We supply laboratories and small electronics plants that dry, cure and degas trays of parts and powders. They ask for a benchtop vacuum drying oven with a front door; the vacuum pump stands apart and is theirs.

1. We expect to sell 600 a year. Works cost should stay under 3,200 euros and first-year tooling under 120,000 euros.
2. The chamber holds at least 125 litres. It takes at least six of the customers' trays at once, each 430 × 470 × 25 mm and up to 8 kg.
3. With the door shut it fits a space 950 mm wide, 1,000 deep and 850 high, including all that stands out except supply cord and pump hose. It weighs at most 230 kg with its shelves.
4. One person can move it over a level floor; at its place it stands firm and level.
5. Trays reach 220 °C. Empty, it gets there from 20 °C within 150 minutes. Trays stay within ±20 K of each other's mean.
6. It plugs into a 220 V single-phase NEMA 6-20 outlet and draws at most 16 A.
7. A 15 m³/h pump brings it below 1 mbar within an hour. Pump line and air inlet are KF25 flanges; the air let in is filtered.
8. The load gives off water and alcohol vapour. The chamber is wiped with alcohol.
9. Operators can see the trays during a run. Outer surfaces within reach stay below 65 °C. If the temperature control fails, something independent stops the heating.
10. The user changes a worn door seal in ten minutes without tools or adhesive.

We have sheet-metal, machining, welding, coating and assembly shops, and regular suppliers of castings, forgings, pressings, plastics, rubber, glass, ceramics, springs, electronics and catalogue components.

The designer's answer:

## One atmosphere, 220 °C and 16 A

A chamber of 502 × 546 × 520 mm (width, depth, height) gives 143 litres and passes the trays between side rails. Air presses on the door seal with 0.516 × 0.534 m × 101 kPa = 28 kN. That is the main load.

Shelves heated from the walls run cooler than the walls, so I design for 250 °C. Chamber, heaters and shelves take an estimated 66 kJ/K and lose 3.3 W/K. With 3 kW, a rise of 215 K takes about 14.2 MJ / 2.65 kW = 90 minutes. The current is 3,000 / 220 = 13.6 A, plus 0.4 A for control.

## Main choices

| Question | Chosen | Alternative, and why it loses |
|---|---|---|
| Place of valves, pipes and electrics | A bay beside the chamber, 149 wide | Above or below: 762 + 149 = 911 high. Behind: 903 + 149 = 1,052 deep. Both exceed the space. |
| Chamber walls | 4 mm sheet with channel stiffeners, about 58 kg | Plain plate needs 10 mm (83 MPa) and weighs about 108 kg. The oven would reach 236 to 256 kg. |
| Heating | Outside, on five walls | Heated shelves need live connectors in alcohol vapour. |
| Door load | Glass pressed through the gasket on the chamber's rim | A rigid door would pass hinge and latch errors into the seal. |

## A thin box that stays flat

Stiffeners at 190 pitch leave at most 145 mm of free wall. A clamped strip then bears 0.1 × 145² / (2 × 4²) = 66 MPa, and the walls' worst place 80 MPa, against about 130 MPa hot yield for 316L. Without stiffeners the same 4 mm wall would see over 450 MPa. Two folded halves, a back and a 10 mm rim make the box, so no drawing tool is needed.

Fourteen pairs of rails at 30 pitch carry the shelves. Seven places are counted as loaded, with 90 N on each shelf. They lie 60 mm apart, which leaves 58 mm above a shelf's floor for a 25 mm tray.

## Glass that floats in the door

The operators need a window, so the window itself closes the chamber. On a span of 516 × 534, 19 mm toughened glass bears 0.30 × 0.1 × 516² / 19² = 22 MPa. I set 30 MPa as the limit for hot glass; 15 mm would bear 36 MPa. Heat stress from the pane's cooler edges comes on top and is still to be worked out.

The pane hangs in four shoes and can move 3 mm out of the door and 2.5 mm into it. Four springs of about 50 N lay it on the gasket, and the atmosphere does the rest. Hinges and latch never carry the 28 kN. A cross pin on the handle's spindle climbs 28° ramps in a steel keeper and gathers the door. A second, 4 mm pane behind the window in the door's skin keeps fingers off the hot one.

The silicone gasket snaps dry into a dovetail groove in the rim. It is thumbed in and peeled out by hand.

## Heat in, and a hot box that grows

Fifteen bought mica plates of 200 W lie between and beside the stiffeners, three to a wall. Each gives 200 / (46 × 11) = 0.4 W/cm². Stone wool covers them, and fibre boards line the cabinet. The boards leave the wrapped chamber at least 4 mm on each side, so it slides in from behind.

Over the 360 mm between its feet the chamber grows by 360 × 17e-6 × 230 = 1.4 mm. One foot is fixed; the others slide under disc springs. Ceramic spacers carry the chamber and slow the heat on its way into the cabinet.

A capillary thermostat, separate from the controller, has its bulb on the roof. Its contact and the controller's limit relay are in series with the contactor's coil, so either one cuts both poles of the heaters.

## Pumping, venting and condensate

A convoluted tube takes up the movement of the chamber's outlet. It leads to a manifold in the bay. The pump's branch falls from the underside, so condensate runs out of the manifold; filtered air enters from above. Past the vacuum valve the line climbs 160 mm to its port, so liquid that gathers there has to evaporate under vacuum. Tubes of 10 × 1 give an 8 mm bore.

## Materials and processes

| Pieces | Material | Process, and what it asks |
|---|---|---|
| Cabinet panels, door pan | DC01, 1.5 and 2 | Laser and brake, some on the turret press; notches at folded corners; powder coated |
| Castor bars, bearers, skids | S235 | Laser, brake; threads tapped in a jig |
| Chamber | 316L, 4 and 10 | Laser, brake, TIG; rim faced and grooved after welding |
| Stiffeners | 304, 3 | Laser, brake |
| Shelf rails, heater braces | 316L, 304 | Progressive dies: 16,800 and 9,000 a year pay for them |
| Shelves | 5052, 2 | Laser, brake |
| Ports, valve bodies, manifold | 316L | Turned or milled from bar |
| Door gasket | Silicone | Pressed in one piece |
| Pane shoes | 6063 | Sawn from an extrusion |
| Handle; valve knobs | Bakelite; PA6-GF30 | Moulded, with draft and cored walls |
| Lining boards | Ceramic fibre board | Routed |

Bought: glass, heating plates, controller, thermostat, relay, contactor, breaker, fan, gauge, filter, clamps, tube connectors and levelling castors. The castors' feet screw down and lift the wheels by 6 mm.

## Order of assembly

1. Weld and coat the cabinet; fit the castors.
2. Weld, passivate and leak-test the chamber; fit heaters and wool.
3. Line the cabinet, slide the chamber in on its skids and bolt it from below.
4. Fit valves, manifold and tubes, then the electrics.
5. Snap in the gasket, hang the door, test, and close the covers.

## Check against the brief

| Need | Verdict |
|---|---|
| Cost and tooling | Not costed; that must be done before release. Folded sheet, few dies and bought units serve it. |
| Volume and trays | Met in size: 143 litres against 125, and seven shelves, 485 × 529 inside, for six trays. Under 9 kg a shelf's sheet bears about 6 MPa and its upturned front and rear edges about 25 MPa; the shelf's creep at 240 °C has to be worked out. |
| Space | Met: 855 × 903 × 762 of 950 × 1,000 × 850, over plugs, latches, filter and handle, feet down |
| Mass | To be weighed on the first oven: 186 kg is the target. Adding up the pieces gives up to 206 kg; the door's second skin, pane and skirt add about 8 kg in the present thicknesses, which makes 214 kg. |
| Moving and standing | Met: four castors with screw feet. Rolling takes about 0.03 × 214 × 9.81 = 63 N. The open door tips with about 35 kg × 0.45 m = 16 kg m, against 179 kg × 0.2 m = 36 kg m. |
| 220 °C in 150 min | To be tested; estimate 90 min at full power |
| ±20 K | To be tested |
| Supply | Met: 14.0 A of 16 A, through a cord with a NEMA 6-20 plug |
| Below 1 mbar in an hour | To be tested; estimate 40 min |
| KF25 flanges, filtered air | Met: two rear ports, with a filter on the air inlet |
| Vapour and wiping | Materials met: stainless steel, bare aluminium, glass, silicone, FKM, PEEK and the gauge's copper washer. Safety from ignition is **missed**: ethanol vapour ignites at about 365 °C, and a wall's hottest spot may pass 340 °C. The controller must ease the power so that this spot stays below 300 °C, the ceiling of ethanol's temperature class T2, and a separate limiter must cut the heaters there. Where that spot lies, and so where the limiter's sensor belongs, has to be worked out. Easing the power slows the heating up, so its time has to be worked out anew. |
| View of trays | Met: window 466 × 444, lit |
| Surfaces below 65 °C | **Missed at the door.** Its skin may reach 85 °C with the chamber at 250 °C, and fingers can reach the hot rim through the 35 mm gap behind it. A label warns. The door needs a second outer skin and pane in front of an air gap that room air flows through, and a skirt on that cool skin, which covers the door's hot edges and keeps fingers from the rim. The air gap has to be worked out; it takes some of the 97 mm of depth to spare and warms the lights. The cabinet's panels are to be tested. |
| Independent cut-out | Met: the thermostat opens the contactor even if controller and relay stay on |
| Seal change | Met without tools or adhesive; the time is to be tested |

Other trade-offs and open points:
- The gasket has no metal stop, because glass must not touch metal; it carries the full 28 kN at about 225 °C. How far it sets for good must be worked out before release.
- Local stress at the corners of stiffeners and rim may reach 170 MPa, above the hot yield. Yielding and fatigue there are to be worked out, and corners that fail made thicker or rounder; then the first chamber gets a proof test.
- While heating up, the hottest spot of a wall may pass 340 °C, until the power is eased as above.
- The door's light cable bends and twists tightly near the door's stop.

The model below still lacks the changes that the table above asks for. I won't release the oven until it has all of them.

design.py (build123d, millimetres) builds the pieces and their assembly, and ends with product, the parts list, where each made piece names the folder of its shop programs. Part 1 of 5:

FILE: design.py
"""Benchtop vacuum drying oven: 143 litres, 250 C, 220 V, 3 kW on five walls.

The rear face is y = 0 and the door looks to +y; the hinges are at x = 0 and the service bay at +x.
"""
import math
from itertools import pairwise

from build123d import *


X, Y, Z = (1, 0, 0), (0, 1, 0), (0, 0, 1)
NX, NY, NZ = (-1, 0, 0), (0, -1, 0), (0, 0, -1)
BOTH = (-1, 1)
CUT = Mode.SUBTRACT

# Standard holes and threads
CLEAR = {3: 3.4, 4: 4.5, 5: 5.5, 6: 6.6, 8: 9}
CLINCH_HOLE, SMALL_CLINCH_HOLE = 5.4, 4.2  # self-clinching nuts M4 and M3
G14, G14_PITCH = 13.16, 1.337  # ISO 228 G1/4
G18, G18_PITCH = 9.73, 0.907  # ISO 228 G1/8
G14_STUD, G18_STUD = 12, 8  # ISO 1179-2 stud ends
G14_DEPTH, G18_DEPTH = G14_STUD + 2, G18_STUD + 2  # ISO 1179-1 ports
M6, M8, M10, M22_FINE = (6, 1, 5), (8, 1.25, 6.8), (10, 1.5, 8.5), (22, 1.5, 20.5)  # size, pitch, tap drill
G14_PORT, G18_PORT = (G14, G14_PITCH, 11.8), (G18, G18_PITCH, 8.8)
FINE_PITCH, UNDERCUT_W, UNDERCUT_D = 1.5, 3, 1.1  # DIN 76 relief of a thread of that pitch
LEAD_IN, TAP_ROOM = 0.5, 2  # chamfer at a mouth or an end; pitches of drilled hole under a blind thread
DRILL_SLOPE = math.tan(math.radians(20))  # a point of 140 degrees

# Cabinet
WIDTH, DEPTH, HEIGHT = 819, 625, 674
BOTTOM = 82  # the castors' height
TOP = BOTTOM + HEIGHT
MID_Y, MID_Z = DEPTH / 2, BOTTOM + HEIGHT / 2
SHEET, PLATE = 1.5, 2  # skins; base and front panel
FLOOR = BOTTOM + PLATE
FLANGE, SEAM = 22, 0.4  # rear flanges, mitre gaps
RELIEF = 4  # notch at a folded corner
EDGE_BREAK, SQUARE_HOLE = 0.2, 7  # cut edges of the outer panels; smaller holes stay square for their clinch nuts and screws
SILL = 30  # the base's side flanges
AXIS_X, AXIS_Z = 339, 427  # axis of chamber and door
REAR_EDGE = 2 * AXIS_X - FLANGE  # where the bay's rear panel begins
PARTITION_X = 670
BAY_X = PARTITION_X + SHEET
BAR_W, BAR_T, BAR_L = 75, 6, 609  # castor bars
BEARER_W, BEARER_H, BEARER_T = 60, 18, 3
SKID_W, SKID_L, SKID_Z = 40, 480, FLOOR + BEARER_H  # the chamber slides in over the base's rear flange along two channels
SPANNER_WAY = 22  # in the base, under each of the chamber's bolts
NUT_PLATE_W, NUT_PLATE_T, POST_END = 24, 6, 120

# Rear
COVER_X, COVER_W, COVER_H = 347, 690, 670
COVER_EDGE, COVER_ROW, COVER_COLUMN, COVER_SCREWS_A_SIDE = 9, 646, 628, 6
COVER_STEPS = [k / (COVER_SCREWS_A_SIDE - 1) - 0.5 for k in range(COVER_SCREWS_A_SIDE)]
COVER_SCREWS = [p for s in BOTH for f in COVER_STEPS for p in ((COVER_X + f * COVER_ROW, MID_Z + s * (COVER_H / 2 - COVER_EDGE)), (COVER_X + s * (COVER_W / 2 - COVER_EDGE), MID_Z + f * COVER_COLUMN))]
HOOD_NUTS = [(x, z) for x, z in COVER_SCREWS if x < REAR_EDGE and z > BOTTOM + FLANGE]
BASE_NUTS = [(x, z) for x, z in COVER_SCREWS if x < REAR_EDGE and z < BOTTOM + FLANGE]
BAY_NUTS = [(x, z) for x, z in COVER_SCREWS if x > REAR_EDGE]
PORT_X, PORT_ZS = 755, (637, 553)  # vacuum, vent
SLOT_L, SLOT_W, SLOT_PITCH, SLOTS, SLOT_Z = 50, 6, 14, 18, 374
BREAKER_AT, BEZEL_CUT = (743, 170), (41, 50)
GLAND_AT, GLAND_THREAD, GLAND_L, CORD_D, CORD_END = (787, 169), 16, 22, 8.5, (808, -150, 153)
TAG_H, TAG_T, LONG_TAG, SHORT_TAG = 15, 0.5, 56, 32
LONG_TAG_AT, SHORT_TAGS_AT = (752, 674), [(755, 589), (785, 192)]
HEAT_TAG, HEAT_TAG_Z, VALVE_TAG_H, VALVE_TAG_Z, SHOCK_TAG, SHOCK_TAG_Z = (186, 28), 665, 32, 277, 50, 455  # warnings on door, control panel and side cover

# Hinge side
DATA_PLATE, DATA_PLATE_AT = (145, 43, 0.5), (533, 717)
RIVET_SPAN, RIVET_D, RIVET_HOLE = (137, 35), 2.5, 2.8  # the holes leave room for powder and paint
RIVETS = [(i * RIVET_SPAN[0] / 2, j * RIVET_SPAN[1] / 2) for i in BOTH for j in BOTH]
SOCKET_Y, SOCKET_Z, SOCKET_HOLE, SOCKET_SCREW_SPAN = 548, 185, 14, 25
PLUG_OUT, PLUG_UP, LOOP_Z = 24, 19, 283  # where the cable leaves an elbow plug; the top of its loop

# Bay side
HATCH_W, HATCH_H, HATCH_R, HATCH_GAP = 581, 634, 3, 1
LEDGE_W, LEDGE_LAP, LINTEL_H, LINTEL_Z = 20, 10, 36, 714  # strips behind the side cover
LOUVRE_L, LOUVRE_W, LOUVRE_H = 60, 12, 4
LOUVRE_PITCH, LOUVRES, LOUVRE_SPAN = 30, 13, 266
LATCH_Z, LATCH_W, LATCH_H, LATCH_CUT, LATCH_THROW = 669, 30, 80, (25, 75), 8
HATCH_SCREW_Z = 723
TONGUE_W, TONGUE_SPAN = 40, 400

# Control panel
PANEL_X = 751
GAUGE_Z, GAUGE_FLANGE, GAUGE_CASE, GAUGE_PCD = 699, 71, 52, 63
CONTROLLER_Z, CONTROLLER, CONTROLLER_CUT = 594, 96, 92.3  # IEC 61554, 96 x 96
FASCIA_W, FASCIA_H, FASCIA_T, FASCIA_Z = 118, 217, 0.5, 402.5
FASCIA_Y = DEPTH + FASCIA_T
VALVE_ZS = (477, 396)  # vacuum, vent
DIAL_AT, DIAL_SCREW_SPAN = (767, 323), 28
ROCKER_AT, ROCKER_CUT, ROCKER_PITCH = (718, 325.5), (26, 22), 11

# Controller, a bought unit; heights are from the panel's face, outward
BEZEL_H, FILM, FILM_T, DISPLAY, DISPLAY_AT = 8, 88, 0.5, (60, 42), (0, 9)
KEYS, KEY_D, KEY_HOLE, KEY_ZS, KEY_TRAVEL = [(u, -31) for u in (-30, 2, 16, 30)], 11.5, 11.9, (4, 11.5), 0.3
CASE_W, CASE_L = 91.4, 80
CATCH_AT, CATCH_L, CATCH_H = 28, 2, 0.5  # the barbs of its panel clamp, from the panel's back
TERMINAL_SPAN, TERMINAL_V, TERMINAL_PITCH = 44, -26, 7.6  # four ways for the mains and four for the signals
FILM_SEAT = BEZEL_H - FILM_T

# Castors: place and heading of the wheel
CASTOR_X, CASTOR_Y, CASTOR_HOLES, CASTOR_PLATE = 48, 56, 58, 3
CASTOR_XS = (CASTOR_X, 2 * AXIS_X - CASTOR_X)
CASTORS = [(CASTOR_XS[0], CASTOR_Y, 85), (CASTOR_XS[1], CASTOR_Y, -127), (CASTOR_XS[0], DEPTH - CASTOR_Y, -58), (CASTOR_XS[1], DEPTH - CASTOR_Y, 0)]
CASTOR_BOLTS = [(x + i * CASTOR_HOLES / 2, y + j * CASTOR_HOLES / 2) for x, y, _ in CASTORS for i in BOTH for j in BOTH]
WHEEL_D, WHEEL_W, TRAIL, FOOT_OFFSET = 50, 25, 36, -11
FOOT_UP, FOOT_TRAVEL, FOOT_PITCH = 8, 14, 1.75  # screwed right down, the feet lift the wheels by 6

# Chamber
CHAMBER_W, CHAMBER_D, CHAMBER_H = 502, 546, 520
WALL, CORNER = 4, 8
OUTER_W, OUTER_H = CHAMBER_W + 2 * WALL, CHAMBER_H + 2 * WALL
SEAL_Y = 638  # the plane in which the pane meets the gasket
BACK_Y = SEAL_Y - CHAMBER_D
BEHIND_Y = BACK_Y - WALL
RIM_W, RIM_T, RIM_GAP, GROOVE_AT, GROOVE_W, GROOVE_D = 30, 10, 4, 7, 8, 5  # hot, the rim rises by 2.5 in its gap; the groove's middle is measured from the opening
DOVETAIL, GASKET_GRIP, GASKET_BARB, GASKET_SOLE = 76, 0.3, 1.5, 5.2  # the angle of the groove's flanks; the gasket's foot presses on them down to its barbs
FLANK_SLOPE = 1 / math.tan(math.radians(DOVETAIL))
DOVETAIL_SECTION = [(GROOVE_AT + s * (GROOVE_W / 2 + FLANK_SLOPE * depth), RIM_T - depth) for s, depth in ((-1, 0), (-1, GROOVE_D), (1, GROOVE_D), (1, 0))]
CROWN_W, CROWN_H, CROWN_SEAT = 12, 6, 0.2  # the gasket's crown as fitted, and what it springs back
LIP_OUT, LIP_T, SQUEEZE = 4.5, 1.5, 2  # its lip follows the pane's whole float; it leans toward the air, which presses it on
RIM_Y = SEAL_Y - CROWN_H - RIM_T
SHELL_L = RIM_Y - BACK_Y
HEATER_Y = BACK_Y + SHELL_L / 2
RIB_W, RIB_H, RIB_T, RIB_PITCH, RIB_HORN = 50, 36, 3, 190, 7  # stiffeners
RING_YS = [HEATER_Y + s * RIB_PITCH / 2 for s in BOTH]
LIFTING_HOLE, BREATHER_SPAN = 16, 280  # where a stiffener bends least; they take hooks on the roof and the feet under the floor, and vent the others
FOOT_D, FOOT_T, FOOT_SPAN, FOOT_SPIGOT, FOOT_CUP, FOOT_PLAY = 30, 10, 360, 6, 3, 0.5
SPACER_D, SPACER_H = 24, 15
FOOT_HOLE, FOOT_SLOT = 13, 8.4  # the front foot by the bay is fixed; at 250 C the others slide up to 1.7 from it under spring washers
FOOT_WASHER_D, FOOT_WASHER_BORE, FOOT_WASHER_T, FOOT_WASHER_H = 20, 8.2, 0.7, 1.05  # a soft disc spring, as fitted: it holds a foot down and lets it slide
SKID_STOP = (24, 12, BAR_T)
SKID_STOP_Y = RING_YS[1] + (SPACER_D + FOOT_SLOT - M8[0] + SKID_STOP[1]) / 2
FEET = [(AXIS_X + s * FOOT_SPAN / 2, y) for y in RING_YS for s in BOTH]
RAILS, RAIL_PITCH, RAIL_Z, RAIL_Y = 14, 30, 222, BACK_Y + CHAMBER_D / 2
RAIL_L, RAIL_W, RAIL_H = 510, 21, 17.5  # a channel: its upper flange lies 1.8 over the shelf's lip and keeps a drawn shelf level
RAIL_MID, RAIL_GUIDE, RAIL_GUIDE_PITCH = RAIL_H / 2 - SHEET, (20, 2.5, 3), 220  # three beads in its web leave a shelf 4 of play, of which heat and vacuum take 2
RAIL_GUIDES, RAIL_GUIDE_R = [(k * RAIL_GUIDE_PITCH, RAIL_MID) for k in (-1, 0, 1)], 1
SHELF_W, SHELF_D, SHELF_H, SHELF_T = 489, 533, 12.7, 2
SHELF_Y, SHELF_Z = BACK_Y + SHELF_D / 2, RAIL_Z + (RAILS - 1) * RAIL_PITCH  # one shelf is parked on the top rails
SPARE_PLACES, SHELF_LOAD, SHELF_WEIGHT = range(2, RAILS, 2), 90, 15  # six more like it are packed loose, for every second pair of rails; newtons

# Heaters: three bought plates on each of five walls, between the stiffeners; u runs along a plate, v across it, z off the wall
HEATER_L, HEATER_W, HEATER_T, HEATER_U = 460, 110, 3, -10
HEATER_VS = [k * RIB_PITCH for k in (-1, 0, 1)]
BOX_U, BOX_L, BOX_W, BOX_H, POLE_PITCH, POLE_Z = 182, 36, 40, 26, 10, 17  # a plate's terminal box, which is wired through
BRACE_U, BRACE_L, BRACE_W, BRACE_H, BRACE_T = -35, 380, 60, 11, 2
BRACE_Z = HEATER_T + BRACE_H
STUD_SPAN, STUD_L, STUD_FLANGE, BOND_STUD_L = 220, 20, 12, 16
STUDS = [(BRACE_U + s * STUD_SPAN / 2, 0) for s in BOTH]
LEAD_TUBE_D, LEAD_TUBE_BORE, LEAD_TUBE_L, CEMENT_PLAY = 14, 10, 60, 0.2  # leads the link between two plates through a stiffener

# Sensors, insulation and the heaters' leads
POCKET_D, POCKET_BORE, POCKET_L, POCKET_U, POCKET_V = 8, 6, 210, 80, 60  # a tube on the roof, beside its middle heater; it takes the thermostat's bulb from the bay
SENSOR_D, BULB_L, BULB_AT = 4.8, 65, 6
BULB_DROP = (POCKET_BORE - SENSOR_D) / 2  # the bulb lies on the pocket's floor
BULB_Y, BULB_Z = HEATER_Y + POCKET_V, AXIS_Z + OUTER_H / 2 + POCKET_D / 2
PROBE_X, PROBE_Z, PROBE_L, PROBE_TAIL = 572, 484, 110, 12  # the probe's well reaches into the chamber between two rails, which guard it
WELL_L, WELL_BORE, WELL_DEPTH, WELL_HEAD_D, WELL_HEAD_L, WELL_THREAD_L, WALL_HOLE = 102, 5, PROBE_L + 1, 14, 10, 10, 12
BOND_AT, BOND_WAY = (576, 274), (82, 297)  # the chamber's earth stud, and its wire's grommet
LAGGING, BAY_LAGGING, THIN_LAGGING, LEAD_WAY = 40, 35, 20, 30  # the slabs leave the chamber 5 or more on each side
WOOL, BINDING_D = 0.1, 0.8  # g/cm3; wire round the batts
LAGGING_Y, LAGGING_L = 8, 606  # the slabs end 2 short of the hinge bolts' tips
PACK_W, PACK_H, PACK_Y = OUTER_W + 2 * RIB_H, OUTER_H + 2 * RIB_H, BEHIND_Y - RIB_H
BATT_W, BATT_T = RIB_PITCH - LEAD_TUBE_L, 30
EAR_D, EAR_OUT, EAR_PITCH, LAST_EAR, LEAD_POST_H = 20, 12, 135, 232, 20  # ears round the chamber's back carry the leads on ceramic posts
EARS = [(-LAST_EAR, OUTER_H / 2 + EAR_OUT, 0), (OUTER_W / 2 + EAR_OUT, -LAST_EAR, -90)] + [
    (u, s * (OUTER_H / 2 + EAR_OUT), 90 - 90 * s) for u in (-EAR_PITCH, 0, EAR_PITCH, LAST_EAR) for s in (1, -1)]  # place and heading, seen from behind
PAIR_D, TWO_PAIRS_D, P_CLIP_T, P_CLIP_REACH = 8, 10, 1, 11.5  # band and liner together are as thick as the doubled band
GROMMET_HOLE, LEAD_TURN_V = 20, -280  # a wall's leads turn toward their clip beyond its edge
REAR_WAY_Y, UPPER_WAY_Y, CHASE_V = 62, 42, OUTER_H / 2 + EAR_OUT + P_CLIP_REACH
GROMMETS = [(UPPER_WAY_Y, AXIS_Z + CHASE_V), (REAR_WAY_Y, AXIS_Z - CHASE_V), (REAR_WAY_Y, PROBE_Z), BOND_WAY, (BULB_Y, BULB_Z),
            (SOCKET_Y, 101)]  # upper and lower heater leads, probe, earth, capillary, light

# Door
DOOR_W, DOOR_H, DOOR_T, DOOR_Y = 678, 645, 30, 690
DOOR_TOP, DOOR_BOTTOM = AXIS_Z + DOOR_H / 2, AXIS_Z - DOOR_H / 2
DOOR_RETURN, RETURN_END = 18, 280
DOOR_SOCKET_Y = DOOR_Y - (DOOR_T - SHEET) / 2
WINDOW_W, WINDOW_H, WINDOW_R = 466, 444, 12
LINER_EDGE, LINER_PITCH = 9, 86
LINER_SCREWS = [(s * (DOOR_W / 2 - LINER_EDGE), (k - 3.5) * LINER_PITCH) for s in BOTH for k in range(8)] + [(k * 130, s * (DOOR_H / 2 - LINER_EDGE)) for s in BOTH for k in range(-2, 3)]
LINER_WINDOW_W, LINER_WINDOW_H = 510, 480
LIGHT_L, LIGHT_W, LIGHT_T, LIGHT_R, LIGHT_X = 420, 14, 1.6, 1, 254  # the lights lie on the door's outer skin, which the room cools: about 85 C with the chamber at 250
LED_PITCH, LED_STRINGS = 21, 6  # three in a string
GUARD_W, GUARD_H, GUARD_T, GUARD_R, TAPE_W, TAPE_T = 490, 468, 4, 4, 10, 1  # outer pane
CLIP_PITCH, CLIP_Z = 214, 242
PANE_W, PANE_H, PANE_T = 552, 580, 19  # sealing pane
SHOE_W, SHOE_X, SHOE_Z, SHOE_LUG = 40, 200, 302, 10.5  # the shoes keep 2 from the lip of the hot gasket
FLOAT_OUT, FLOAT_IN = 3, 2.5  # the sealing pane's float; vacuum takes 1.4 of the one, the chamber's growth 0.8 of the other, and tolerances 1.3 of either
SHOULDER_L = FLOAT_IN + SHOE_LUG + FLOAT_OUT
SPRING_OD, SPRING_WIRE, SPRING_COILS, SPRING_FITTED, SPRING_FREE = 15, 1.6, 4, 22, 30  # about 50 N each as fitted
SHOE_BORE, SHOE_WAY, POST_THREAD_L = 9.5, (SHOE_W + 4, 29), 14

# Hinges and latch
PIVOT_X, PIVOT_Y, DOOR_OPEN, DOOR_SWING = 18, 677, 120, 225  # open for loading, and right round
HINGE_X, HINGE_W, HINGE_T, HINGE_REACH, HINGE_BEND = 36, 56, 5, 63, 6.5
HINGE_LEG, HINGE_BOLT_AT, HINGE_BOLT_SPAN = 47, 35, 32
HINGE_PIN, BUSH_OD, BUSH_FLANGE, PIN_STEP = 10, 12, 1, 2  # a pin's spigot is one step smaller than the pin
HINGE_PIN_L, WELDED_PLAY = 24, 0.15  # pins and spindle run in welded seats
STOP_LEVER = 26  # the door's face meets a buffer on each bracket while it is 11 from the cabinet's corner, where the light's cable passes
BUFFER_D, BUFFER_BORE, BUFFER_L, BUFFER_AT = 20, 9.5, 15, HINGE_T + 3  # 100 N on the handle, or a swing of 1 J, press each with 1.2 kN and by 1
HINGE_BLOCK_XS, HINGE_BLOCK_W, HINGE_BLOCK_H, HINGE_SKIN = (-10, 50), 25, 15, DOOR_Y - SHEET - PIVOT_Y  # the block in the door's corner, from the pivot
LOWER_HINGE_Z = DOOR_BOTTOM - BUSH_FLANGE - HINGE_T
HINGE_BOLT_ZS = (LOWER_HINGE_Z + HINGE_BOLT_AT, TOP - HINGE_BOLT_AT)
HINGE_BOLTS = [(HINGE_X + s * HINGE_BOLT_SPAN / 2, z) for z in HINGE_BOLT_ZS for s in BOTH]
HANDLE_X, HANDLE_HUB, HANDLE_OUT, HANDLE_L, HANDLE_GRIP = 648, 30, 30, 120, 17
COLLAR_L, COLLAR_BORE, THRUST_T = 14, 12.1, 1
BOW_D, BOW_T, BOW_H = 24, 0.4, 1.5  # friction washer as latched; unlatched it presses with 25 N and holds 0.12 N m, against 0.03 of the handle's weight
HANDLE_Y = DOOR_Y + THRUST_T + COLLAR_L
SPINDLE_D, SPINDLE_Y, SPINDLE_L = 12, 631, 94
SLEEVE_D, SLEEVE_L = 20, 38
KEEPER_W, KEEPER_L, KEEPER_T, KEEPER_INSIDE, KEEPER_ROOM, KEEPER_SPAN = 46, 82, 2, 42, 15, 66
LATCH_PIN, LATCH_PIN_L, CROSS_PIN = 5, 35, 4
RAMP_ANGLE, RAMP_RUN = 28, 14  # the ramps gather the door from 5.8; float and lip hold it 5 off
RIDGE_H = KEEPER_ROOM + RAMP_RUN * math.tan(math.radians(RAMP_ANGLE))
KEEPER_SLOT, KEEPER_EYE = (LATCH_PIN_L + 3, 8), (SPINDLE_D + 3, 17)  # along the ridge, and over it on the ramps' undersides
LATCH_PIN_Y, TURN_PIN_Y, HANDLE_PIN_Y = DEPTH + KEEPER_ROOM - LATCH_PIN / 2, 655, 713
NOTCH_FLOOR = TURN_PIN_Y + CROSS_PIN / 2 + 0.5 - DOOR_Y  # the spindle's end play is 0.5

# Vacuum circuit
KF_OD, KF_RIM, KF_NECK, KF_RECESS, KF_RECESS_D, KF_BORE, KF_WEB = 40, 3, 28, 26.2, 2.5, 24, 3.9  # ISO 2861 KF25
KF_TAPER = math.tan(math.radians(15))
KF_BACK = KF_RIM + KF_TAPER * (KF_OD - KF_NECK) / 2
PORT_OUTS, PORT_IN, PORT_THREAD = (25, 49), 15, 24  # staggered, so that the clamps' wing nuts pass each other
PORT_COLLAR, PORT_COLLAR_T, PORT_FLATS, PORT_MOUTH = 34, 5, 30, 3
CLAMP_T, CLAMP_LUG, CLAMP_HINGE, CLAMP_EYE, CLAMP_PIN, CLAMP_THREAD = 15, 12, (-26, 8.5), (33.5, 7), 3, (16, 39)
CLAMP_GAPE, CLAMP_BACK = 4, 2.5  # a jaw opens by 4 degrees on a pair of flanges; shut on one flange, the clamp sits back
CLAMP_TURNS, WING_TURNS = (-46, 170), (0, 25)
FILTER_D, FILTER_L, FILTER_NECK, FILTER_BAND, FILTER_JOINT = 79, 115, 24, (68, 86), 80
ELEMENT, ELEMENT_D, ELEMENT_SEAT, ELEMENT_GASKET, PLEATS = (36, 111), 48, 34, 2.5, 24  # the filter's cap presses its element on a gasket in the bowl
TUBE_D, GAUGE_TUBE_D, TUBE_WALL, TUBE_BEND = 10, 6, 1, 20
BORE = TUBE_D - 2 * TUBE_WALL
TUBE_STOP, TUBE_LEG, BRANCH_LEG = 7, 45, 49  # a connector's seat to its tube's end; that end to the first corner, which leaves 25 straight for ferrules and nut
VALVE_D, VALVE_L, VALVE_FLAT, VALVE_SIDE, VALVE_BORE = 45, 80, 20, 50, 14
VALVE_NOSE, VALVE_NOSE_L, VALVE_SEAT, SEAT_T = 22, 20, 58, 3
STEM_THREAD, STEM_PITCH, STEM_END, STEM_D, VALVE_LIFT = 10, 1.5, 8, 11, 6
PISTON_FROM, PISTON_TO, SEAL_GROOVE = -9, VALVE_NOSE_L - VALVE_LIFT, 2.8  # the groove squeezes its O-ring 11 x 2 by a quarter
ORIFICE, ORIFICE_L, BARB, BARB_L = 10, 2.1, 10.3, 1.4
VALVE_PANEL, VALVE_FLOOR, VALVE_DRILL = -PLATE - FASCIA_T, -VALVE_SEAT - SEAT_T, VALVE_BORE - 0.25
SEAT_NECK, SEAT_PILOT = ORIFICE - 0.1, VALVE_DRILL - 0.2
BONNET, BONNET_FLATS = (VALVE_NOSE_L - 12, VALVE_NOSE_L + 10), 28
RING_NUT_D, RING_NUT_FLATS, RING_NUT_T = 38, 36, 6
KNOB_D, KNOB_AT, KNOB_H, KNOB_PIN_AT, KNOB_BORE_L = 48, 36, 21, 5, 18
KNOB_SKIRT, KNOB_HUB, KNOB_WALL, KNOB_PIN, KNOB_PIN_L, KNOB_FLUTES = 9, 12, 3, 3, 12, 8
MANIFOLD, MANIFOLD_AXIS, MANIFOLD_STUDS = (49, 60, 29), 17, [(-18, -22), (18, 22)]
MANIFOLD_Y, MANIFOLD_Z = BEHIND_Y - 20, 650  # the outlet lies above the highest shelf
SADDLE_H, SADDLE_W, SADDLE_SPAN, SADDLE_L = 40, 52, 70, 100  # the manifold's saddle on the partition
SADDLE_X = BAY_X + SADDLE_H
MANIFOLD_X = SADDLE_X + MANIFOLD_AXIS
GALLERY, GAUGE_WAY = BORE + 1, 4  # drillings in the manifold
ELBOW_X, ELBOW_BODY, ELBOW_STOP, ELBOW_NUT = 570, 17, 14, 12
ELBOW_OUT, VALVE_PORT_Y = VALVE_FLAT + ELBOW_BODY, FASCIA_Y - VALVE_SIDE  # the corner of the elbow in a valve's side port
RISER_YS, GAUGE_RISER_Y, GAUGE_STEM, SWAN_NECK = (120, 85), 145, 40, (PANEL_X + ELBOW_OUT, 100)
GAUGE_WASHER_D, GAUGE_WASHER_BORE, GAUGE_WASHER_T = 8, 4.2, 1  # seals the end of the gauge's parallel thread on its connector's floor

# Centre lines of the tubes. What condenses in the manifold falls through the branch to the vacuum valve; the vent's air comes in from above
CHAMBER_RUN = [(ELBOW_X + ELBOW_STOP, MANIFOLD_Y, MANIFOLD_Z), (SADDLE_X - TUBE_STOP, MANIFOLD_Y, MANIFOLD_Z)]
DRAIN_Z, AIR_Z = [MANIFOLD_Z + s * (MANIFOLD[1] / 2 + TUBE_STOP) for s in BOTH]
BRANCH_RUN = [(MANIFOLD_X, MANIFOLD_Y, DRAIN_Z - leg) for leg in (0, TUBE_LEG)] + [(PANEL_X + ELBOW_STOP + leg, VALVE_PORT_Y, VALVE_ZS[0] + ELBOW_OUT) for leg in (BRANCH_LEG, 0)]
AIR_RUN = [*[(MANIFOLD_X, MANIFOLD_Y, AIR_Z + leg) for leg in (0, TUBE_LEG)], *[(*SWAN_NECK, z + TUBE_LEG) for z in (AIR_Z, VALVE_ZS[1] + ELBOW_STOP)],
           *[(PANEL_X + ELBOW_OUT, VALVE_PORT_Y, VALVE_ZS[1] + ELBOW_STOP + leg) for leg in (TUBE_LEG, 0)]]
VACUUM_RUN, VENT_RUN = [[(PANEL_X, FASCIA_Y - VALVE_L - TUBE_STOP, z0), (PANEL_X, y, z0), (PORT_X, y, z1), (PORT_X, PORT_IN + TUBE_STOP, z1)] for z0, y, z1 in zip(VALVE_ZS, RISER_YS, PORT_ZS)]
GAUGE_RUN = [(MANIFOLD_X, MANIFOLD_Y + MANIFOLD[0] / 2 + TUBE_STOP, MANIFOLD_Z), (MANIFOLD_X, GAUGE_RISER_Y, MANIFOLD_Z),
             (PANEL_X, GAUGE_RISER_Y, GAUGE_Z), (PANEL_X, DEPTH - GAUGE_STEM - TUBE_STOP, GAUGE_Z)]

# The bay takes about 130 W through its lagging and 40 W from relay, supplies and fan. Its walls shed 4 W/K, and the fan drives 30 m3/h,
# or 10 W/K, from under the base to the louvres and rear slots, so it runs about 12 K over the room.
# Electrics in the bay; places on the mounting plate are from its middle
CHASSIS_AT, CHASSIS_W, CHASSIS_H, CHASSIS_UP, CHASSIS_FOOT = (330, 217), 400, 170, 14, 18
CHASSIS_HOLES = [(i * (CHASSIS_W / 2 - 20), j * (CHASSIS_H / 2 + 10)) for i in BOTH for j in BOTH]
DIN_W, DIN_H, DIN_SEAT = 35, 7.5, 2  # EN 60715 TH35 x 7.5; a device's back lies 2 over the rail's foot
DIN_RAIL_U, DIN_RAIL_L, BREAKER_RAIL_L, DIN_HOLE_END = 14, 245, 60, 6
MODULE_W, MODULE_H, MODULE_D, MODULE_NOSE, MODULE_SHOULDER, CLAMP_LEVEL = 36, 85, 73.5, 45, 49.5, 30  # DIN 43880, two units wide
BLOCK_W, BLOCK_H, BLOCK_D, BLOCK_WAYS, WAY_PITCH, BAR_LEVELS = 66, 42, 50, 8, 7, (16, 30)
FUSE_U = DIN_RAIL_U - BLOCK_W - MODULE_W / 2
CONTACTOR_U = FUSE_U + MODULE_W
BLOCK_US = [DIN_RAIL_U + MODULE_W + s * BLOCK_W / 2 for s in BOTH]  # heaters, control circuit
END_STOP_W = 8
END_STOP_US = [DIN_RAIL_U + s * (MODULE_W + BLOCK_W + END_STOP_W / 2) for s in BOTH]
SINK_U, SINK_H, SINK_SPAN, RELAY_SPAN = -155, 40, 68, 47.6
RELAY_SCREWS, RELAY_SEAT = (25.4, 48.6), 14
SUPPLY_AT, SUPPLY_SPAN, SUPPLY_PITCH, SUPPLY_ROW, SUPPLY_SEAT = (168, -3), 39, 7.62, -24, 16
ROCKER_TAB_PITCH, ROCKER_TAB_AT, DIAL_TAB = 9, -22, (10, -23, -21)
MOUNT_W, MOUNT_H = 19, 4.5  # adhesive mounts for cable ties, behind the skins
BRIDGE_L, BRIDGE_W, BRIDGE_H = 20, 5, 3.5  # bridges for cable ties, lanced in the inner sheets
TRUNK_V, LEADS_Y, LEADS_Z, SIGNAL_Z, RISER_X, DOOR_LEAD_V = 72, 28, 355, 600, 800, -270  # the lanes of the wiring
PARTITION_BRIDGES = {  # y, z and heading
    "upper": [(LEADS_Y, z, 90) for z in (650, 525, 400)], "lower": [(LEADS_Y, z, 90) for z in (205, 300)], "leads": [(y, LEADS_Z, 0) for y in (130, 215, 300)],
    "probe": [(REAR_WAY_Y + 40, PROBE_Z, 0)], "signal": [(y, SIGNAL_Z, 0) for y in (220, 340, 460)], "pulse": [(CHASSIS_AT[0] + SINK_U, z, 90) for z in (500, 385)],
    "corner": [(570, 185, 90), (550, 265, 90)], "bond": [(105, z, 90) for z in (260, 150)], "light": [(SOCKET_Y, 135, 90)]}
PLATE_BRIDGES = {"feed": [(u, TRUNK_V, 0) for u in (-186, -105)], "earth": [(-170, -TRUNK_V, 0)], "trunk": [(u, -TRUNK_V, 0) for u in (-100, 30, 125)],
                 "heaters": [(BLOCK_US[0] + 1.5 * WAY_PITCH, TRUNK_V - 8, 90)]}
FLOOR_TIE_PITCH = (AXIS_X - CASTOR_X) / 2
CAPILLARY_D, CAPILLARY_UP, CAPILLARY_Y, CAPILLARY_CLIP_ZS = 1.2, 3, 500, (420, 560)
BREAKER_Y = 2 + MODULE_D
TOGGLE_AT, TOGGLE_THROW = (-7, MODULE_D - 2), 70
STAND_Y, STAND_W, STAND_FOOT, STAND_HOLE, STAND_SPAN = BREAKER_Y + DIN_SEAT, 64, 34, 20, 40
EARTH_AT, NUT_M5_T, RING_T, LOCK_WASHER_T = (790, 135), 4.7, 1, 0.6
EARTH_RING_ZS = [FLOOR + NUT_M5_T + k * (RING_T + LOCK_WASHER_T + NUT_M5_T) for k in range(3)]  # each ring has its own washer and nut; the cord's lies lowest

# The bay's fan
FAN_MAINS_S = 92  # side of the square frame
FAN_MAINS_T = 25  # depth of the frame
FAN_MAINS_P = 82.5  # pitch of the four screw holes
FAN_MAINS_HOLE = 4.3  # screw hole
FAN_MAINS_FL = 4  # thickness of each of the two flanges
FAN_MAINS_BORE = 88  # air duct's inner diameter
FAN_MAINS_HUB = 48  # rotor hub's diameter
FAN_MAINS_BLADES = 5  # blades
FAN_MAINS_ARMS = 3  # struts that hold the motor
FAN_MAINS_ARM = 3.2  # depth of the struts
FAN_MAINS_WIRE = 1.7  # lead's outer diameter
FAN_AT, FAN_STUB = (755, 212), 12
FAN_HOLES = [(i * FAN_MAINS_P / 2, j * FAN_MAINS_P / 2) for i in BOTH for j in BOTH]
GRILLE_SLOT, GRILLE_US = 4, [6.5 * k for k in range(-6, 7)]


def place(origin, z=Z, x=None):
    return Plane(origin=origin, z_dir=z, x_dir=x or (Y if abs(z[0]) > 0.9 else X)).location


def on_front(x, z, y=DEPTH):
    return place((x, y, z), Y, NX)


def on_rear(x, z, y=0):
    return place((x, y, z), NY, X)


def on_bay_side(y, z, x=WIDTH):
    return place((x, y, z), X, Y)


def on_hinge_side(y, z, x=0):
    return place((x, y, z), NX, NY)


def polar(radius, angle):
    return radius * math.cos(math.radians(angle)), radius * math.sin(math.radians(angle))


def block(xs, ys, zs, mode=Mode.ADD):
    """A box; each size is a pair of limits, or one length about zero."""
    spans = [sorted(s) if isinstance(s, tuple) else (-s / 2, s / 2) for s in (xs, ys, zs)]
    with Locations(tuple((a + b) / 2 for a, b in spans)):
        Box(*(b - a for a, b in spans), mode=mode)


def rounds(d, z0, z1, at=((0, 0),), plane=Plane.XY, mode=Mode.ADD):
    """Cylinders that stand square on a plane, from z0 to z1 above it."""
    with Locations(*[plane.location * Pos(u, v, (z0 + z1) / 2) for u, v in at]):
        Cylinder(d / 2, abs(z1 - z0), mode=mode)


def holes(d, z0, z1, at=((0, 0),), plane=Plane.XY):
    rounds(d, z0, z1, at, plane, CUT)


def pair(span, along="x"):
    return [(s * span / 2, 0) if along == "x" else (0, s * span / 2) for s in BOTH]


def outline(points, plane=Plane.XZ):
    turn = sum(a[0] * b[1] - b[0] * a[1] for a, b in zip(points, points[1:] + points[:1]))
    with BuildSketch(plane) as sketch:
        Polygon(*(points if turn > 0 else points[::-1]), align=None)
    return sketch.sketch


def panel(w, h, r, plane=Plane.XY, at=(0, 0), band=0):
    """A rectangle with round corners; with band, a frame of that width inside it."""
    with BuildSketch(plane) as sketch:
        with Locations(at):
            RectangleRounded(w, h, r)
            if band:
                RectangleRounded(w - 2 * band, h - 2 * band, max(r - band, 0.5), mode=CUT)
    return sketch.sketch


def hexagon(flats, z=0):
    with BuildSketch(Plane.XY.offset(z)) as sketch:
        RegularPolygon(flats / 2, 6, major_radius=False)
    return sketch.sketch


def folded(points, t, plane, r=None):
    """The section of a sheet of thickness t whose middle runs through points, bent to the inside radius r."""
    line = [Vector(*p) for p in points]
    ways = [(b - a).normalized() for a, b in zip(line, line[1:])]
    normals = [Vector(-w.Y, w.X) for w in ways]
    shifts = [(a + b) / (1 + a.dot(b)) * t / 2 for a, b in zip(normals[:1] + normals, normals + normals[-1:])]
    with BuildSketch(plane) as sketch:
        Polygon(*[p - s for p, s in zip(line, shifts)], *[p + s for p, s in zip(line, shifts)][::-1], align=None)
        for k in range(1, len(line) - 1):
            inward = shifts[k] * math.copysign(1, ways[k - 1].cross(ways[k]).Z)
            for corner, radius in ((line[k] + inward, r or t), (line[k] - inward, (r or t) + t)):
                fillet(sketch.vertices().sort_by_distance(corner)[0], radius)
    return sketch.sketch


def channel(w, h, t, plane=Plane.YZ):
    """The section of a U whose web lies on the plane's first axis."""
    return folded([(-(w - t) / 2, h), (-(w - t) / 2, t / 2), ((w - t) / 2, t / 2), ((w - t) / 2, h)], t, plane)


def ring(od, bore, z0, z1):
    with BuildPart() as part:
        rounds(od, z0, z1)
        holes(bore, z0, z1)
    return part.part


def turned(points, mode=Mode.ADD):
    """A body of revolution about z, from its half section as (radius, z)."""
    revolve(outline(points), Axis.Z, mode=mode)


def undercut(radius, shoulder, side):
    """The relief of an outside thread, from the shoulder to the thread, which lies on that side of it."""
    return [(radius - UNDERCUT_D, shoulder), (radius - UNDERCUT_D, shoulder + side * UNDERCUT_W), (radius, shoulder + side * UNDERCUT_W)]


def tapped_hole(size, depth, mouth):
    """A blind tapped hole with its countersink, tap room and drill point; it runs down the -z of the place mouth."""
    d, pitch, drill = size
    floor = -depth - TAP_ROOM * pitch
    half = [(0, 0), (d / 2 + LEAD_IN, 0), (d / 2, -LEAD_IN), (d / 2, -depth), (drill / 2, -depth), (drill / 2, floor), (0, floor - DRILL_SLOPE * drill / 2)]
    revolve(outline(half, Plane(mouth * Plane.XZ.location)), Axis.Z.located(mouth), mode=CUT)


def cored_hole(d, depth):
    """A moulding's drafted blind hole on the axis, with stock for a drill of d."""
    corner = (d / 2 - 0.15 - depth / 100, depth)
    with BuildSketch(Plane.XZ) as half:
        Polygon((0, 0), (d / 2 - 0.15, 0), corner, (0, depth), align=None)
        fillet(half.vertices().sort_by_distance(corner)[0], d / 8)
    revolve(half.sketch, Axis.Z, mode=CUT)


def flat(w, h, t, r=1, hole=0, at=()):
    with BuildPart() as part:
        extrude(panel(w, h, r), t)
        if hole:
            holes(hole, 0, t, at)
    return part.part


def brushed(sheet, t=SHEET, shortest=0):
    """The sheet with its cut edges broken on both sides, down to the shortest that the brushes reach."""
    with BuildPart() as finished:
        add(sheet)
        cut = [face for face in finished.faces() if face.area < t / 2 * sum(edge.length for edge in face.edges())]
        rims = {edge for face in cut for edge in face.edges()} & {edge for face in finished.faces() if face not in cut for edge in face.edges()}
        chamfer([edge for edge in finished.edges() if edge in rims and edge.length > (math.pi * SQUARE_HOLE if edge.is_closed else shortest)], EDGE_BREAK)
    return finished.part


def with_bridges(sheet, lanes, face=Plane.XY):
    """The sheet with bridges for cable ties lanced out of one face."""
    half = BRIDGE_L / 2
    with BuildPart() as form:
        extrude(outline([(-half, 0), (half, 0), (half - BRIDGE_H, BRIDGE_H), (BRIDGE_H - half, BRIDGE_H)]), BRIDGE_W / 2, both=True)
    with BuildPart() as lanced:
        add(sheet)
        for z, mode in ((0, Mode.ADD), (-SHEET, CUT)):
            with Locations(*[face.location * Location((u, v, z), (0, 0, heading)) for lane in lanes.values() for u, v, heading in lane]):
                add(form.part, mode=mode)
    return lanced.part


# Cabinet. Its welded panels share one datum: the floor under the rear corner on the hinge side.

def make_hood():
    m = SHEET / 2
    with BuildPart() as hood:
        extrude(folded([(m, BOTTOM), (m, TOP - m), (WIDTH - m, TOP - m), (WIDTH - m, BOTTOM)], SHEET, Plane.XZ), DEPTH, dir=Y)
        block((0, REAR_EDGE), (0, 2 * SHEET), (BOTTOM, TOP), CUT)
        # mitred flanges under the rear cover
        extrude(folded([(m, FLANGE), (m, m), (FLANGE, m)], SHEET, Plane.XY.offset(BOTTOM + RELIEF)), HEIGHT - 2 * RELIEF, dir=Z)
        extrude(folded([(FLANGE, TOP - m), (m, TOP - m), (m, TOP - FLANGE)], SHEET, Plane.YZ.offset(RELIEF)), REAR_EDGE - RELIEF, dir=X)
        with Locations(Location((FLANGE / 2, 0, TOP - FLANGE / 2), (0, 45, 0))):
            Box(2 * FLANGE, 2 * RELIEF, SEAM, mode=CUT)
        extrude(outline([(RELIEF, BOTTOM + RELIEF), (FLANGE, BOTTOM + RELIEF), (FLANGE, BOTTOM + FLANGE)]), SHEET, dir=Y, mode=CUT)
        for xs, z in (((0, RELIEF), BOTTOM), ((0, RELIEF), TOP - RELIEF), ((REAR_EDGE - SHEET, REAR_EDGE), TOP - RELIEF)):
            block(xs, (0, RELIEF), (z, z + RELIEF), CUT)
        block((REAR_EDGE - SHEET, REAR_EDGE), (0, SHEET), (TOP - FLANGE, TOP), CUT)
        holes(CLINCH_HOLE, -SHEET, 0, HOOD_NUTS, Plane.XZ)
        extrude(panel(HATCH_W, HATCH_H, HATCH_R, Plane.YZ.offset(WIDTH), (MID_Y, MID_Z)), -SHEET, mode=CUT)
        holes(SOCKET_HOLE, 0, SHEET, [(SOCKET_Y, SOCKET_Z)], Plane.YZ)
        holes(SMALL_CLINCH_HOLE, 0, SHEET, [(SOCKET_Y, SOCKET_Z + s * SOCKET_SCREW_SPAN / 2) for s in BOTH], Plane.YZ)
        holes(RIVET_HOLE, 0, SHEET, [(DATA_PLATE_AT[0] + u, DATA_PLATE_AT[1] + v) for u, v in RIVETS], Plane.YZ)
    return hood.part


def make_base():
    m, side, start = PLATE / 2, SHEET + PLATE / 2, 2.5 * PLATE
    corner = SHEET + start
    with BuildPart() as base:
        extrude(folded([(side, BOTTOM + SILL), (side, BOTTOM + m), (WIDTH - side, BOTTOM + m), (WIDTH - side, BOTTOM + SILL)], PLATE, Plane.XZ.offset(-start)), DEPTH - PLATE - start, dir=Y)
        extrude(folded([(FLANGE, BOTTOM + m), (m, BOTTOM + m), (m, BOTTOM + FLANGE)], PLATE, Plane.YZ.offset(corner)), REAR_EDGE - PLATE - corner, dir=X)
        extrude(outline([(SEAM, BOTTOM), (SEAM + FLANGE, BOTTOM + FLANGE), (SEAM, BOTTOM + FLANGE)]), PLATE, dir=Y, mode=CUT)
        block((REAR_EDGE, WIDTH - corner), (SHEET, start), (BOTTOM, FLOOR))
        holes(CLINCH_HOLE, -PLATE, 0, BASE_NUTS, Plane.XZ)
        holes(CLEAR[6], BOTTOM, FLOOR, CASTOR_BOLTS)
        holes(SPANNER_WAY, BOTTOM, FLOOR, FEET)
        holes(5, BOTTOM, FLOOR, [EARTH_AT])
        holes(CLINCH_HOLE, BOTTOM, FLOOR, [(BREAKER_AT[0] + u, STAND_Y + STAND_HOLE) for u, _ in pair(STAND_SPAN)])
        with BuildSketch(Plane((*FAN_AT, BOTTOM))):  # the fan's studs, and its inlet, too narrow for a finger
            with Locations(*FAN_HOLES):
                Circle(2)
            for u in GRILLE_US:
                with Locations((u, 0)):
                    SlotOverall(round(math.sqrt(FAN_MAINS_BORE ** 2 - 4 * u ** 2)), GRILLE_SLOT, rotation=90)
        extrude(amount=PLATE, mode=CUT)
    return base.part


def make_front_panel():
    inside, clear = (-DEPTH, PLATE - DEPTH), RIM_W + RIM_GAP
    with BuildPart() as front:
        block((SHEET, WIDTH - SHEET), (DEPTH - PLATE, DEPTH), (BOTTOM, TOP - SHEET))
        fillet(front.edges().filter_by(Axis.Y).group_by(Axis.Z)[-1], SHEET)
        with BuildSketch(Plane.XZ.offset(-DEPTH)):
            with Locations((AXIS_X, AXIS_Z)):  # clear of the hot rim
                RectangleRounded(CHAMBER_W + 2 * clear, CHAMBER_H + 2 * clear, CORNER + clear)
            with Locations((PANEL_X, GAUGE_Z)):
                Circle(GAUGE_CASE / 2 + 0.5)
                with PolarLocations(GAUGE_PCD / 2, 3, 90):
                    Circle(SMALL_CLINCH_HOLE / 2)
            with Locations((PANEL_X, CONTROLLER_Z)):
                Rectangle(CONTROLLER_CUT, CONTROLLER_CUT)
            with Locations(ROCKER_AT):
                Rectangle(*ROCKER_CUT)
        extrude(amount=PLATE, mode=CUT)
        holes(VALVE_NOSE + 0.5, *inside, [(PANEL_X, z) for z in VALVE_ZS], Plane.XZ)
        holes(10, *inside, [DIAL_AT], Plane.XZ)
        holes(CLEAR[4], *inside, [(DIAL_AT[0] + u, DIAL_AT[1]) for u, _ in pair(DIAL_SCREW_SPAN)], Plane.XZ)
        holes(CLEAR[6], *inside, HINGE_BOLTS, Plane.XZ)
        holes(CLEAR[5], *inside, [(HANDLE_X, AXIS_Z + u) for u, _ in pair(KEEPER_SPAN)], Plane.XZ)
    return front.part


def make_bay_rear_panel():
    with BuildPart() as rear:
        block((REAR_EDGE, WIDTH - SHEET), (0, SHEET), (BOTTOM, TOP - SHEET))
        fillet(rear.edges().filter_by(Axis.Y).group_by(Axis.Z)[-1].sort_by(Axis.X)[-1], SHEET)
        with BuildSketch(Plane.XZ):
            with Locations((PORT_X, SLOT_Z)), GridLocations(0, SLOT_PITCH, 1, SLOTS):
                SlotOverall(SLOT_L, SLOT_W)
            with Locations(*[(PORT_X, z) for z in PORT_ZS]):
                Circle((PORT_THREAD + 0.5) / 2)
            with Locations(BREAKER_AT):
                Rectangle(*BEZEL_CUT)
            with Locations(GLAND_AT):
                Circle((GLAND_THREAD + 0.4) / 2)
        extrude(amount=-SHEET, mode=CUT)
        holes(CLINCH_HOLE, -SHEET, 0, BAY_NUTS, Plane.XZ)
    return rear.part

def plain_partition():
    m, lip, start = SHEET / 2, PARTITION_X + FLANGE, 12
    with BuildPart() as wall:
        section = [(lip, FLOOR + m), (PARTITION_X + m, FLOOR + m), (PARTITION_X + m, TOP - SHEET - m), (lip, TOP - SHEET - m)]
        extrude(folded(section, SHEET, Plane.XZ.offset(-start)), DEPTH - PLATE - start, dir=Y)
        block((PARTITION_X, BAY_X), (SHEET, start), (BOTTOM + FLANGE, TOP - FLANGE))
        holes(GROMMET_HOLE, PARTITION_X, BAY_X, GROMMETS + [(MANIFOLD_Y, MANIFOLD_Z)], Plane.YZ)
        holes(4, PARTITION_X, BAY_X, [(CHASSIS_AT[0] + u, CHASSIS_AT[1] + v) for u, v in CHASSIS_HOLES], Plane.YZ)
    return wall.part


def make_partition():
    return with_bridges(plain_partition(), PARTITION_BRIDGES, Plane.YZ.offset(BAY_X))


def make_manifold_saddle():  # stands the manifold off the partition, to give the chamber's tube its length
    m = PLATE / 2
    side = [(SADDLE_L / 2, m - SADDLE_H), (SADDLE_SPAN / 2, m - SADDLE_H), (SADDLE_SPAN / 2, -m)]
    with BuildPart() as saddle:
        extrude(folded(side + [(-v, z) for v, z in side[::-1]], PLATE, Plane.YZ), SADDLE_W / 2, both=True)
        holes(26, -PLATE, 0)
        holes(4, -PLATE, 0, MANIFOLD_STUDS)
    return saddle.part


def make_castor_bar():
    return flat(BAR_W, BAR_L, BAR_T, 3, 6, [(x - CASTOR_X, y - MID_Y) for x, y in CASTOR_BOLTS if x < AXIS_X])


def make_bearer():  # its slot holds the chamber's bay side across the cabinet
    free, held = pair(FOOT_SPAN)
    with BuildPart() as bearer:
        extrude(channel(BEARER_W, BEARER_H, BEARER_T), AXIS_X - CASTOR_X - BAR_W / 2, both=True)
        holes(FOOT_HOLE, 0, BEARER_T, [free])
        with BuildSketch(), Locations(held):
            SlotOverall(FOOT_HOLE, CLEAR[8], rotation=90)
        extrude(amount=BEARER_T, mode=CUT)
    return bearer.part


def make_skid():  # its origin is its rear end, on the base's flange; its slot holds a front foot in depth, within 0.2
    free, held = [(0, y - PLATE) for y in RING_YS]
    with BuildPart() as skid:
        extrude(channel(SKID_W, BEARER_H, BEARER_T, Plane.XZ), SKID_L, dir=Y)
        holes(FOOT_HOLE, 0, BEARER_T, [free])
        with BuildSketch(), Locations(held):
            SlotOverall(FOOT_HOLE, FOOT_SLOT)
        extrude(amount=BEARER_T, mode=CUT)
    return skid.part


def make_skid_stop():
    return flat(*SKID_STOP, 2)


def make_hinge_nut_plate():  # stands from base to roof behind the front panel and carries both hinges
    clear = RIM_W + RIM_GAP + 1
    with BuildPart() as post:
        with BuildSketch(Plane.XZ.offset(PLATE - DEPTH)) as plan:
            Polygon((2 * RELIEF, FLOOR), (POST_END, FLOOR), (POST_END, TOP - SHEET), (SHEET, TOP - SHEET), (SHEET, FLOOR + SILL), (2 * RELIEF, FLOOR + SILL), align=None)
            fillet(plan.vertices(), 2.5)
            with Locations((AXIS_X, AXIS_Z)):
                RectangleRounded(CHAMBER_W + 2 * clear, CHAMBER_H + 2 * clear, CORNER + clear, mode=CUT)
        extrude(amount=NUT_PLATE_T)
        holes(6, -DEPTH, 0, HINGE_BOLTS, Plane.XZ)
    return post.part


def make_keeper_nut_plate():
    return flat(NUT_PLATE_W, KEEPER_SPAN + NUT_PLATE_W, NUT_PLATE_T, 3, 5, pair(KEEPER_SPAN, "y"))


def make_cover_lintel():  # the side cover's screw and latches hold on it
    return flat(HATCH_W + 2 * LEDGE_LAP, LINTEL_H, SHEET, 1, CLINCH_HOLE, [(0, HATCH_SCREW_Z - LINTEL_Z - LINTEL_H / 2)])


def make_cover_ledge():
    return flat(LEDGE_W, 2 * (LINTEL_Z - MID_Z - 1), SHEET)


def make_rear_cover():
    return flat(COVER_W, COVER_H, SHEET, 2, 5, [(x - COVER_X, z - MID_Z) for x, z in COVER_SCREWS])


def louvre():
    half, lip = LOUVRE_L / 2, -LOUVRE_W / 2
    with BuildPart() as form:
        extrude(outline([(lip, 0), (-lip, 0), (lip, LOUVRE_H)], Plane.YZ), half, both=True)
        extrude(outline([(-half, 0), (half, 0), (half - LOUVRE_H, LOUVRE_H), (LOUVRE_H - half, LOUVRE_H)]), LOUVRE_W, both=True, mode=Mode.INTERSECT)
    return form.part


def make_side_cover():
    form = louvre()
    with BuildPart() as cover:
        extrude(panel(HATCH_W - 2 * HATCH_GAP, HATCH_H - 2 * HATCH_GAP, HATCH_R - HATCH_GAP), -SHEET)
        for z, mode in ((0, Mode.ADD), (-SHEET, CUT)):
            with Locations((0, 0, z)), GridLocations(LOUVRE_SPAN, LOUVRE_PITCH, 2, LOUVRES):
                add(form, mode=mode)
        with Locations((0, LATCH_Z - MID_Z)), GridLocations(LOUVRE_SPAN, 0, 2, 1):
            Box(*LATCH_CUT, 2 * SHEET, mode=CUT)
        holes(5, -SHEET, 0, [(0, HATCH_SCREW_Z - MID_Z)])
    return cover.part


def make_cover_tongue():  # hooks behind the base's flange, whose top edge is y = 0
    m, step = SHEET / 2, PLATE + 0.6
    with BuildPart() as tongue:
        extrude(folded([(33, -m), (12, -m), (2, -m - step), (-7, -m - step)], SHEET, Plane.YZ), TONGUE_W / 2, both=True)
    return tongue.part


def make_fascia():
    dial = (PANEL_X - DIAL_AT[0], DIAL_AT[1] - FASCIA_Z)
    with BuildPart() as fascia:
        extrude(panel(FASCIA_W, FASCIA_H, 3), FASCIA_T)
        holes(VALVE_NOSE + 1, 0, FASCIA_T, [(0, z - FASCIA_Z) for z in VALVE_ZS])
        holes(10, 0, FASCIA_T, [dial])
        holes(CLEAR[4], 0, FASCIA_T, [(dial[0] + u, dial[1]) for u, _ in pair(DIAL_SCREW_SPAN)])
        with Locations((PANEL_X - ROCKER_AT[0], ROCKER_AT[1] - FASCIA_Z)):
            Box(ROCKER_CUT[0] + 2, ROCKER_CUT[1] + 1, 2 * FASCIA_T, mode=CUT)
    return fascia.part


def make_data_plate():
    return flat(*DATA_PLATE, 1.5, RIVET_HOLE, RIVETS)


def make_long_tag():
    return flat(LONG_TAG, TAG_H, TAG_T, 0.5)


def make_short_tag():
    return flat(SHORT_TAG, TAG_H, TAG_T, 0.5)


def make_heat_tag():  # warns of the hot window and door edge, IEC 61010-1 10.1
    return flat(*HEAT_TAG, TAG_T, 2)


def make_valve_tag():
    return flat(FASCIA_W, VALVE_TAG_H, TAG_T, 3)


def make_shock_tag():
    with BuildPart() as tag:
        with BuildSketch() as plan:
            Triangle(a=SHOCK_TAG, b=SHOCK_TAG, c=SHOCK_TAG)
            fillet(plan.vertices(), 3)
        extrude(amount=TAG_T)
    return tag.part


# Chamber. Its axis is z and points to the door.
# Under 1 bar the walls bear 80 MPa and give by 0.6, and the pane bears 23 MPa; stiffeners and rim bear 60 and 77 MPa, with local peaks of 120 and 170 at their corners.
# Chamber, heaters and seven shelves take 66 kJ/K and lose 3.3 W/K, so 3 kW bring them to 250 C in about 110 min; on the way the hottest place of a wall passes 340 C.
# In steady running the walls and the thermostat's bulb have about 255 C, the shelves 240 C and the rim 225 C.

def make_chamber_half():
    x, y = (CHAMBER_W + WALL) / 2, (CHAMBER_H + WALL) / 2
    with BuildPart() as half:
        extrude(folded([(-x, 0), (-x, -y), (x, -y), (x, 0)], WALL, Plane.XY, CORNER), SHELL_L, dir=Z)
    return half.part


def make_chamber_back():
    with BuildPart() as back:
        with BuildSketch():
            RectangleRounded(OUTER_W, OUTER_H, CORNER + WALL)
            with Locations(*[Location((-u, v, 0), (0, 0, -heading)) * Pos(0, -EAR_OUT) for u, v, heading in EARS]):
                SlotCenterToCenter(2 * EAR_OUT, EAR_D, rotation=90)
        extrude(amount=WALL)
        holes(4, 0, WALL, [(-u, v) for u, v, _ in EARS])
        holes(WALL_HOLE, 0, WALL, [(AXIS_X - ELBOW_X, MANIFOLD_Z - AXIS_Z), (AXIS_X - PROBE_X, PROBE_Z - AXIS_Z)])  # pumping outlet and probe's well
    return back.part


def round_opening(out, z, band=0):
    """The chamber's opening, grown by out all round; with band, a frame of that width inside it."""
    return panel(CHAMBER_W + 2 * out, CHAMBER_H + 2 * out, CORNER + out, Plane.XY.offset(z), band=band)


def rim_profile(points):
    """A frame round the chamber's opening, whose section is given as (distance from the opening, z)."""
    x, y = CHAMBER_W / 2 - CORNER, CHAMBER_H / 2 - CORNER
    with BuildPart() as frame:
        for k, (u, v, length) in enumerate(((x, y, 2 * y), (-x, y, 2 * x), (-x, -y, 2 * y), (x, -y, 2 * x))):
            plane = Plane(Location((u, v, 0), (0, 0, 90 * k)) * Plane.XZ.location)
            section = outline([(CORNER + out, z) for out, z in points], plane)
            extrude(section, length, dir=plane.z_dir)
            revolve(section, Axis((u, v, 0), Z), 90)
    return frame.part


def make_chamber_rim():  # the groove is a dovetail along its four straights
    with BuildPart() as rim:
        extrude(round_opening(RIM_W, 0, RIM_W), RIM_T)
        extrude(round_opening(GROOVE_AT + GROOVE_W / 2, RIM_T, GROOVE_W), -GROOVE_D, mode=CUT)
        for plane, across, along in ((Plane.XZ, CHAMBER_W, CHAMBER_H), (Plane.YZ, CHAMBER_H, CHAMBER_W)):
            for s in BOTH:
                extrude(outline([(s * (across / 2 + out), z) for out, z in DOVETAIL_SECTION], plane), along / 2 - CORNER, both=True, mode=CUT)
    return rim.part


CROWN_IN, CROWN_OUT, CROWN_TOP = GROOVE_AT - CROWN_W / 2, GROOVE_AT + CROWN_W / 2, CROWN_H + CROWN_SEAT
LIP_TIP = (CROWN_OUT + LIP_OUT, CROWN_H + SQUEEZE - 1)
